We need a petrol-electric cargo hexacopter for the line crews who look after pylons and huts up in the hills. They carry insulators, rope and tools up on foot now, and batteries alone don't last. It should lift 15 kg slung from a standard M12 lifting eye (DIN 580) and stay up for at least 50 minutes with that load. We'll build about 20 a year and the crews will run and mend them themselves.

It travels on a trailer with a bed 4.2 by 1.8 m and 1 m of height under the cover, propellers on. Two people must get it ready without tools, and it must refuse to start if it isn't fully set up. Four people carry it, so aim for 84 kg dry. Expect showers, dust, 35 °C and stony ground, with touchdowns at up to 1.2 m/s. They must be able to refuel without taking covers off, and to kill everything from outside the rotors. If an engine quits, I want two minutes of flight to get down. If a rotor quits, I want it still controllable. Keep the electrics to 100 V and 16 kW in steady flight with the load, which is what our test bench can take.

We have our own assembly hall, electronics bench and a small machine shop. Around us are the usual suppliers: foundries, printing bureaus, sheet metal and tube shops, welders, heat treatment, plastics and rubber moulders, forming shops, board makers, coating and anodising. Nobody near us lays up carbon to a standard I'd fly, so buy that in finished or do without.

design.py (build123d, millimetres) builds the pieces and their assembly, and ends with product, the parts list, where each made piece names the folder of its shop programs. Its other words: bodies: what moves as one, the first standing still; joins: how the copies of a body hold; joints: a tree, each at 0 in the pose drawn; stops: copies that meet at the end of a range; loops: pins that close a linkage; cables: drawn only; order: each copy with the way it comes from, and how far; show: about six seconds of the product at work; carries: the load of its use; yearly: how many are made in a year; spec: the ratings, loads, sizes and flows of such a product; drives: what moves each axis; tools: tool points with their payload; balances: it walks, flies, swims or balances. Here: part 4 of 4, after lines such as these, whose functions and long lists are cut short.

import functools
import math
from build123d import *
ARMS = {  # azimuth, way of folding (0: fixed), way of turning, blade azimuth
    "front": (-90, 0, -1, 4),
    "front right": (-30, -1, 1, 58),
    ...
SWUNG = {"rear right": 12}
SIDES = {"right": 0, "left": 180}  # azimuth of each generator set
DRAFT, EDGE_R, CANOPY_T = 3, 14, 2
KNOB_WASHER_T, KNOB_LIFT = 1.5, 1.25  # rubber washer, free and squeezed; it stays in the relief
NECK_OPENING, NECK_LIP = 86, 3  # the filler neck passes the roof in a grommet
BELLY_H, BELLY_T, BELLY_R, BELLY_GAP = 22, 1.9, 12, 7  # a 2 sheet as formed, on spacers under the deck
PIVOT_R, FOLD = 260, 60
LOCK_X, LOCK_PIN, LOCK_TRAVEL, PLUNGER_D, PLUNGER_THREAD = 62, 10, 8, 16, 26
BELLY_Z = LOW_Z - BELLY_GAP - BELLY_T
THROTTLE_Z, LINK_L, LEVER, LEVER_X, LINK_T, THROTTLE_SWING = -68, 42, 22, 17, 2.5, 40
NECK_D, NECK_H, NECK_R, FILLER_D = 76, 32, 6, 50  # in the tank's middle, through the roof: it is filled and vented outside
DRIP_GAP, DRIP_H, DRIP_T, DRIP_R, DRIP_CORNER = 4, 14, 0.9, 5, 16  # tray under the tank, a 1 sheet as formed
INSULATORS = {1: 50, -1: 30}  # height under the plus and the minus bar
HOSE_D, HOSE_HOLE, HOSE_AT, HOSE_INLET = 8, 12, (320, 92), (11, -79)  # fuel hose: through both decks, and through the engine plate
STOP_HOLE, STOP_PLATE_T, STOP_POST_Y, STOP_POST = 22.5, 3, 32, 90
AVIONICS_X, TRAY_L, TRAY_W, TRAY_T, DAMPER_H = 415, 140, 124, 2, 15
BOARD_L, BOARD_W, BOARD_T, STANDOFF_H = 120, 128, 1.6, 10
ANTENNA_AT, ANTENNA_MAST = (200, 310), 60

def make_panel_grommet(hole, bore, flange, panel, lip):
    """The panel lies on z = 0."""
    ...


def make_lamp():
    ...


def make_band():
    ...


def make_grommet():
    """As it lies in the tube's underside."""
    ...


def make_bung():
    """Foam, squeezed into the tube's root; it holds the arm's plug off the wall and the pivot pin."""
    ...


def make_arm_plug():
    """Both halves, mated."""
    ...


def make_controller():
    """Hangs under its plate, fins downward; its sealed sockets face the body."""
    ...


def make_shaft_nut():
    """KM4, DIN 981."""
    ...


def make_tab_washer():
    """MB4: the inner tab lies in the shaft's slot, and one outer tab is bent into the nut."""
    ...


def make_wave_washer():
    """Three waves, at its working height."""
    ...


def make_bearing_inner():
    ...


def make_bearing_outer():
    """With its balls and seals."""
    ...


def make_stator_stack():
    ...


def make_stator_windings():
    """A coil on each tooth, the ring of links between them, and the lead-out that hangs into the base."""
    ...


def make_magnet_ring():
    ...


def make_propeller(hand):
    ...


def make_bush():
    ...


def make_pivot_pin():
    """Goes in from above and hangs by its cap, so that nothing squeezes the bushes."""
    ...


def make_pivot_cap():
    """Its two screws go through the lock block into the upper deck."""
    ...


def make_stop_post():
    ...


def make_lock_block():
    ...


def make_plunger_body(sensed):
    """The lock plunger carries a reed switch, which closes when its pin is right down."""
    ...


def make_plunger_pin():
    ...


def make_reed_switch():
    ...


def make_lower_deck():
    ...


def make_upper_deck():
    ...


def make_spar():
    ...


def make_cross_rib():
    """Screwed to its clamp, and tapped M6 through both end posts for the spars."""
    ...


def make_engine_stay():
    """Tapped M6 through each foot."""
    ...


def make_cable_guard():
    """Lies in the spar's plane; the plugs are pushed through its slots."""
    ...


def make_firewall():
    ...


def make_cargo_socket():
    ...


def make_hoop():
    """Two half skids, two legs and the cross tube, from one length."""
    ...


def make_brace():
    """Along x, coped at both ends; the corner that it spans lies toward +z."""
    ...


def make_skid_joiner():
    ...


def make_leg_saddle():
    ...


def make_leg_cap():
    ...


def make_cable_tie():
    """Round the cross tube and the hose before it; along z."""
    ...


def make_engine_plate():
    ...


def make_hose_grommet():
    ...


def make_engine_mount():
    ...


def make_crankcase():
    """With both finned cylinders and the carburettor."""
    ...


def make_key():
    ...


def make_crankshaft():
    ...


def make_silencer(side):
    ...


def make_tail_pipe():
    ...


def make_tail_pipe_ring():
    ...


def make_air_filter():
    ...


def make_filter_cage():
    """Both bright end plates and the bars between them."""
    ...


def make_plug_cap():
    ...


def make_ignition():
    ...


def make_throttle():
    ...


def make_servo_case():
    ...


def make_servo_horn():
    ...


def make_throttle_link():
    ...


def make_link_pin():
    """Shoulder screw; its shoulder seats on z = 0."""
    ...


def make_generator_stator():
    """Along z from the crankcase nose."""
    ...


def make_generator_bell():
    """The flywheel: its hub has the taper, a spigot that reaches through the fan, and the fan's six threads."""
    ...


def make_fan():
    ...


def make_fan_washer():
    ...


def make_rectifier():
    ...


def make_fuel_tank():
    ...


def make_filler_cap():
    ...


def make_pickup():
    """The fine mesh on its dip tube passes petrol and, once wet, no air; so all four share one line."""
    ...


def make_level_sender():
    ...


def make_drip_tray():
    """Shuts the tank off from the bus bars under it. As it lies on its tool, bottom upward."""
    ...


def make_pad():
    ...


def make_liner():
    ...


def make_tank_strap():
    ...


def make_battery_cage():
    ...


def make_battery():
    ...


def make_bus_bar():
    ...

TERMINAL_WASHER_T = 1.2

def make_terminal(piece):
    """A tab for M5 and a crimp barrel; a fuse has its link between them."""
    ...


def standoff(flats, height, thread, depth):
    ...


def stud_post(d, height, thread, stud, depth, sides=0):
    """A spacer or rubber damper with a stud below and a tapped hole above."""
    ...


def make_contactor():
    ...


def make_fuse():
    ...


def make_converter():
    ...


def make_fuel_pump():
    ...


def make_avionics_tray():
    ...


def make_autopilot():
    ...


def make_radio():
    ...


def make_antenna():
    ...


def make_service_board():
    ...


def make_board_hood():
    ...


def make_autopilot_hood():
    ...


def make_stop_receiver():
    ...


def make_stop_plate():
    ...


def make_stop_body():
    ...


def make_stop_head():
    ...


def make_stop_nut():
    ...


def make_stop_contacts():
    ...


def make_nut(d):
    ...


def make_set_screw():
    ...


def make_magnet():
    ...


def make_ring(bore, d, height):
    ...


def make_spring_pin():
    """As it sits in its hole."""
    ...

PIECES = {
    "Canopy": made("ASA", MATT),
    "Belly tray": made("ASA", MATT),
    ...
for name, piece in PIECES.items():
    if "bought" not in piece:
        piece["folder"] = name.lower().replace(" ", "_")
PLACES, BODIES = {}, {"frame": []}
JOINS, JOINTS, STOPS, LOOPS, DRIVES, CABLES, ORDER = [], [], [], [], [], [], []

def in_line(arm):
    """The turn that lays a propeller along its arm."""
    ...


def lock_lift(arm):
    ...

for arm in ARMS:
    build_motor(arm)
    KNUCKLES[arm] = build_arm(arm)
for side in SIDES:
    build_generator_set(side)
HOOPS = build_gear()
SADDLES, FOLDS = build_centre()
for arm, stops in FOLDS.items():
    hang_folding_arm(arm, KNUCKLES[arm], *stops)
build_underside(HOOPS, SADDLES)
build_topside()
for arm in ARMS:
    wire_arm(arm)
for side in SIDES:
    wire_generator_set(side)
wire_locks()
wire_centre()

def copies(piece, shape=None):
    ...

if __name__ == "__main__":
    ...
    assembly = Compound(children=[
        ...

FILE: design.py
        *copies("Pivot pin", make_pivot_pin()),  # Pivot pin
        *copies("Stop post", make_stop_post()),  # Stop post
        *copies("Lock block", make_lock_block()),  # Lock block
        *copies("Lower deck", make_lower_deck()),  # Lower deck
        *copies("Upper deck", make_upper_deck()),  # Upper deck
        *copies("Spar", make_spar()),  # Spar
        *copies("Cross rib", make_cross_rib()),  # Cross rib
        *copies("Engine stay", make_engine_stay()),  # Engine stay
        *copies("Firewall", make_firewall()),  # Firewall
        *copies("Cable guard", make_cable_guard()),  # Cable guard
        *copies("Bung", make_bung()),  # Bung
        *copies("Stop plate", make_stop_plate()),  # Stop plate
        *copies("Cargo socket", make_cargo_socket()),  # Cargo socket
        *copies("Hoop", make_hoop()),  # Hoop
        *copies("Brace", make_brace()),  # Brace
        *copies("Skid joiner", make_skid_joiner()),  # Skid joiner
        *copies("Leg saddle", make_leg_saddle()),  # Leg saddle
        *copies("Leg cap", make_leg_cap()),  # Leg cap
        *copies("Engine plate", make_engine_plate()),  # Engine plate
        *copies("Throttle link", make_throttle_link()),  # Throttle link
        *copies("Fan washer", make_fan_washer()),  # Fan washer
        *copies("Fuel tank", make_fuel_tank()),  # Fuel tank
        *copies("Pad", make_pad()),  # Pad
        *copies("Liner", make_liner()),  # Liner
        *copies("Tank strap", make_tank_strap()),  # Tank strap
        *copies("Battery cage", make_battery_cage()),  # Battery cage
        *copies("Bus bar", make_bus_bar()),  # Bus bar
        *copies("Avionics tray", make_avionics_tray()),  # Avionics tray
        *copies("Service board", make_service_board()),  # Service board
        *copies("Board hood", make_board_hood()),  # Board hood
        *copies("Autopilot hood", make_autopilot_hood()),  # Autopilot hood
        *copies("Drip tray", make_drip_tray()),  # Drip tray
        *copies("Pivot cap", make_pivot_cap()),  # Pivot cap
        *copies("Propeller CW", make_propeller(-1)),  # Propeller CW
        *copies("Propeller CCW", make_propeller(1)),  # Propeller CCW
        *copies("Stator stack", make_stator_stack()),  # Stator stack
        *copies("Stator windings", make_stator_windings()),  # Stator windings
        *copies("Magnet ring", make_magnet_ring()),  # Magnet ring
        *copies("Bearing inner ring", make_bearing_inner()),  # Bearing inner ring
        *copies("Bearing outer ring", make_bearing_outer()),  # Bearing outer ring
        *copies("Shaft nut", make_shaft_nut()),  # Shaft nut
        *copies("Tab washer", make_tab_washer()),  # Tab washer
        *copies("Wave washer", make_wave_washer()),  # Wave washer
        *copies("Motor controller", make_controller()),  # Motor controller
        *copies("Arm plug", make_arm_plug()),  # Arm plug
        *copies("Navigation lamp", make_lamp()),  # Navigation lamp
        *copies("Red band", make_band()),  # Red band
        *copies("Grommet", make_grommet()),  # Grommet
        *copies("Hose grommet", make_hose_grommet()),  # Hose grommet
        *copies("Drain grommet", make_panel_grommet(HOSE_HOLE, HOSE_D, HOSE_HOLE + 4, DRIP_T, 1.5)),  # Drain grommet
        *copies("Neck grommet", make_panel_grommet(NECK_OPENING, NECK_D, NECK_OPENING + 10, CANOPY_T, NECK_LIP)),  # Neck grommet
        *copies("Cable tie", make_cable_tie()),  # Cable tie
        *copies("Knob washer", make_ring(5, 20, KNOB_WASHER_T)),  # Knob washer
        *copies("Terminal washer", make_ring(5.3, 11, TERMINAL_WASHER_T)),  # Terminal washer
        *copies("Stop spacer", standoff(10, STOP_POST, 6, 14)),  # Stop spacer
        *copies("Spring pin", make_spring_pin()),  # Spring pin
        *copies("Pivot bush", make_bush()),  # Pivot bush
        *copies("Plunger body", make_plunger_body(True)),  # Plunger body
        *copies("Plunger pin", make_plunger_pin()),  # Plunger pin
        *copies("Stow plunger body", make_plunger_body(False)),  # Stow plunger body
        *copies("Stow plunger pin", make_plunger_pin()),  # Stow plunger pin
        *copies("Reed switch", make_reed_switch()),  # Reed switch
        *copies("Magnet", make_magnet()),  # Magnet
        *copies("Fold stop", make_set_screw()),  # Fold stop
        *copies("Fold stop nut", make_nut(6)),  # Fold stop nut
        *copies("Belly spacer", make_ring(5.3, 16, BELLY_GAP)),  # Belly spacer
        *copies("Crankcase", make_crankcase()),  # Crankcase
        *copies("Crankshaft", make_crankshaft()),  # Crankshaft
        *copies("Throttle", make_throttle()),  # Throttle
        *copies("Silencer one", make_silencer(1)),  # Silencer one
        *copies("Silencer two", make_silencer(-1)),  # Silencer two
        *copies("Tail pipe", make_tail_pipe()),  # Tail pipe
        *copies("Tail pipe ring", make_tail_pipe_ring()),  # Tail pipe ring
        *copies("Air filter", make_air_filter()),  # Air filter
        *copies("Filter cage", make_filter_cage()),  # Filter cage
        *copies("Plug cap", make_plug_cap()),  # Plug cap
        *copies("Ignition", make_ignition()),  # Ignition
        *copies("Generator stator", make_generator_stator()),  # Generator stator
        *copies("Generator bell", make_generator_bell()),  # Generator bell
        *copies("Key", make_key()),  # Key
        *copies("Cooling fan", make_fan()),  # Cooling fan
        *copies("Engine mount", make_engine_mount()),  # Engine mount
        *copies("Servo case", make_servo_case()),  # Servo case
        *copies("Servo horn", make_servo_horn()),  # Servo horn
        *copies("Link pin", make_link_pin()),  # Link pin
        *copies("Rectifier", make_rectifier()),  # Rectifier
        *copies("Filler cap", make_filler_cap()),  # Filler cap
        *copies("Fuel pickup", make_pickup()),  # Fuel pickup
        *copies("Level sender", make_level_sender()),  # Level sender
        *copies("Fuel pump", make_fuel_pump()),  # Fuel pump
        *copies("Battery", make_battery()),  # Battery
        *copies("Tall insulator", standoff(20, INSULATORS[1], 6, 13)),  # Tall insulator
        *copies("Short insulator", standoff(20, INSULATORS[-1], 6, 13)),  # Short insulator
        *copies("Ring terminal", make_terminal("Ring terminal")),  # Ring terminal
        *copies("Cable lug", make_terminal("Cable lug")),  # Cable lug
        *copies("Rectifier lug", make_terminal("Rectifier lug")),  # Rectifier lug
        *copies("Battery lug", make_terminal("Battery lug")),  # Battery lug
        *copies("Arm fuse", make_terminal("Arm fuse")),  # Arm fuse
        *copies("Rectifier fuse", make_terminal("Rectifier fuse")),  # Rectifier fuse
        *copies("Contactor", make_contactor()),  # Contactor
        *copies("Main fuse", make_fuse()),  # Main fuse
        *copies("Converter", make_converter()),  # Converter
        *copies("Autopilot", make_autopilot()),  # Autopilot
        *copies("Radio", make_radio()),  # Radio
        *copies("Stop receiver", make_stop_receiver()),  # Stop receiver
        *copies("Antenna", make_antenna()),  # Antenna
        *copies("Antenna mast", standoff(10, ANTENNA_MAST, 6, 14)),  # Antenna mast
        *copies("Damper", stud_post(15, DAMPER_H, 4, 6, 5)),  # Damper
        *copies("Board standoff", stud_post(5.5, STANDOFF_H, 3, 6, 8, sides=6)),  # Board standoff
        *copies("Stop button body", make_stop_body()),  # Stop button body
        *copies("Stop button head", make_stop_head()),  # Stop button head
        *copies("Stop button nut", make_stop_nut()),  # Stop button nut
        *copies("Stop button contacts", make_stop_contacts()),  # Stop button contacts
        *copies("Lock nut M5", make_nut(5)),  # Lock nut M5
        *copies("Fan nut", make_nut(10)),  # Fan nut
        *copies("Crank washer", make_ring(10.5, 20, 2)),  # Crank washer
        *copies("Clamp bolt"),  # Clamp bolt
        *copies("Plate screw"),  # Plate screw
        *copies("Motor screw"),  # Motor screw
        *copies("Propeller screw"),  # Propeller screw
        *copies("Leg bolt"),  # Leg bolt
        *copies("Controller screw"),  # Controller screw
        *copies("Cap screw"),  # Cap screw
        *copies("Frame screw"),  # Frame screw
        *copies("Lock block screw"),  # Lock block screw
        *copies("Pivot screw"),  # Pivot screw
        *copies("Belly screw"),  # Belly screw
        *copies("Bay screw"),  # Bay screw
        *copies("Unit screw"),  # Unit screw
        *copies("Terminal screw"),  # Terminal screw
        *copies("Skid bolt"),  # Skid bolt
        *copies("Engine screw"),  # Engine screw
        *copies("Stator screw"),  # Stator screw
        *copies("Inner mount screw"),  # Inner mount screw
        *copies("Outer mount screw"),  # Outer mount screw
        *copies("Small screw"),  # Small screw
        *copies("Short screw"),  # Short screw
        *copies("Rectifier screw"),  # Rectifier screw
        *copies("Rib screw"),  # Rib screw
        *copies("Spar screw"),  # Spar screw
        *copies("Pivot cap screw"),  # Pivot cap screw
        *copies("Fan screw"),  # Fan screw
        *copies("Case screw"),  # Case screw
    ])

# At 120 kg take-off mass each rotor lifts 196 N at 2,150 rpm and 10 N m; at 3,000 rpm it gives 380 N for 20 N m.
# 14 litres last about 65 minutes; the packs alone, 3.
ROTORS = [f"{arm} rotor" for arm in ARMS]
engines = lambda turn, throttle: {f"{side} {part}": value for side in SIDES for part, value in (("crankshaft", turn), ("servo", throttle))}
product = {
    "name": "Petrol-electric cargo hexacopter",
    "yearly": 20,
    "pieces": PIECES,
    "bodies": BODIES,
    "joins": JOINS,
    "joints": sorted(JOINTS, key=lambda joint: joint["on"] != "frame"),
    "stops": STOPS,
    "loops": LOOPS,
    "drives": DRIVES,
    "cables": CABLES,
    "order": ORDER,
    "balances": True,
    "tools": [{"on": "Cargo socket-1", "at": [0, 0, BELLY_Z], "payload_kg": 15}],
    "carries": [{"on": ["Cargo socket-1"], "newtons": 150}, {"on": ["Fuel tank-1"], "newtons": 110}, {"on": SADDLES, "newtons": 4400}],
    "show": [
        {"move": {f"{arm} fold": -angle for arm, angle in SWUNG.items()}, "seconds": 0.6},
        {"move": {**{f"{arm} lock": -lock_lift(arm) for arm in SWUNG}, **engines(720, -THROTTLE_SWING)}, "seconds": 0.6},
        {"move": {**{rotor: 360 for rotor in ROTORS}, **engines(1800, THROTTLE_SWING)}, "seconds": 0.8},
        {"move": {**{rotor: 1440 for rotor in ROTORS}, **engines(4320, THROTTLE_SWING)}, "seconds": 2, "steady": True},
        {"move": {**{f"{arm} rotor": 1620 + in_line(arm) for arm in ARMS}, **{f"{arm} lock": round(LOCK_TRAVEL - lock_lift(arm), 2) for arm in FOLDS}, **engines(4680, -THROTTLE_SWING)}, "seconds": 0.8},
        {"move": {f"{arm} fold": FOLD - SWUNG.get(arm, 0) for arm in FOLDS}, "seconds": 1.2},
        {"move": {f"{arm} {role}": -lift for arm in FOLDS for role, lift in (("stow", LOCK_TRAVEL), ("lock", lock_lift(arm)))}, "seconds": 0.3},
    ],
    "spec": {"grams": 84000, "volts": 100, "watts": 16000,
             "loads": [{"on": shaft, "newtons": 380, "way": [0, 0, 1]} for shaft in ("Motor shaft-1", "Motor shaft-2")]},  # full thrust on a fixed and on a folding arm
}
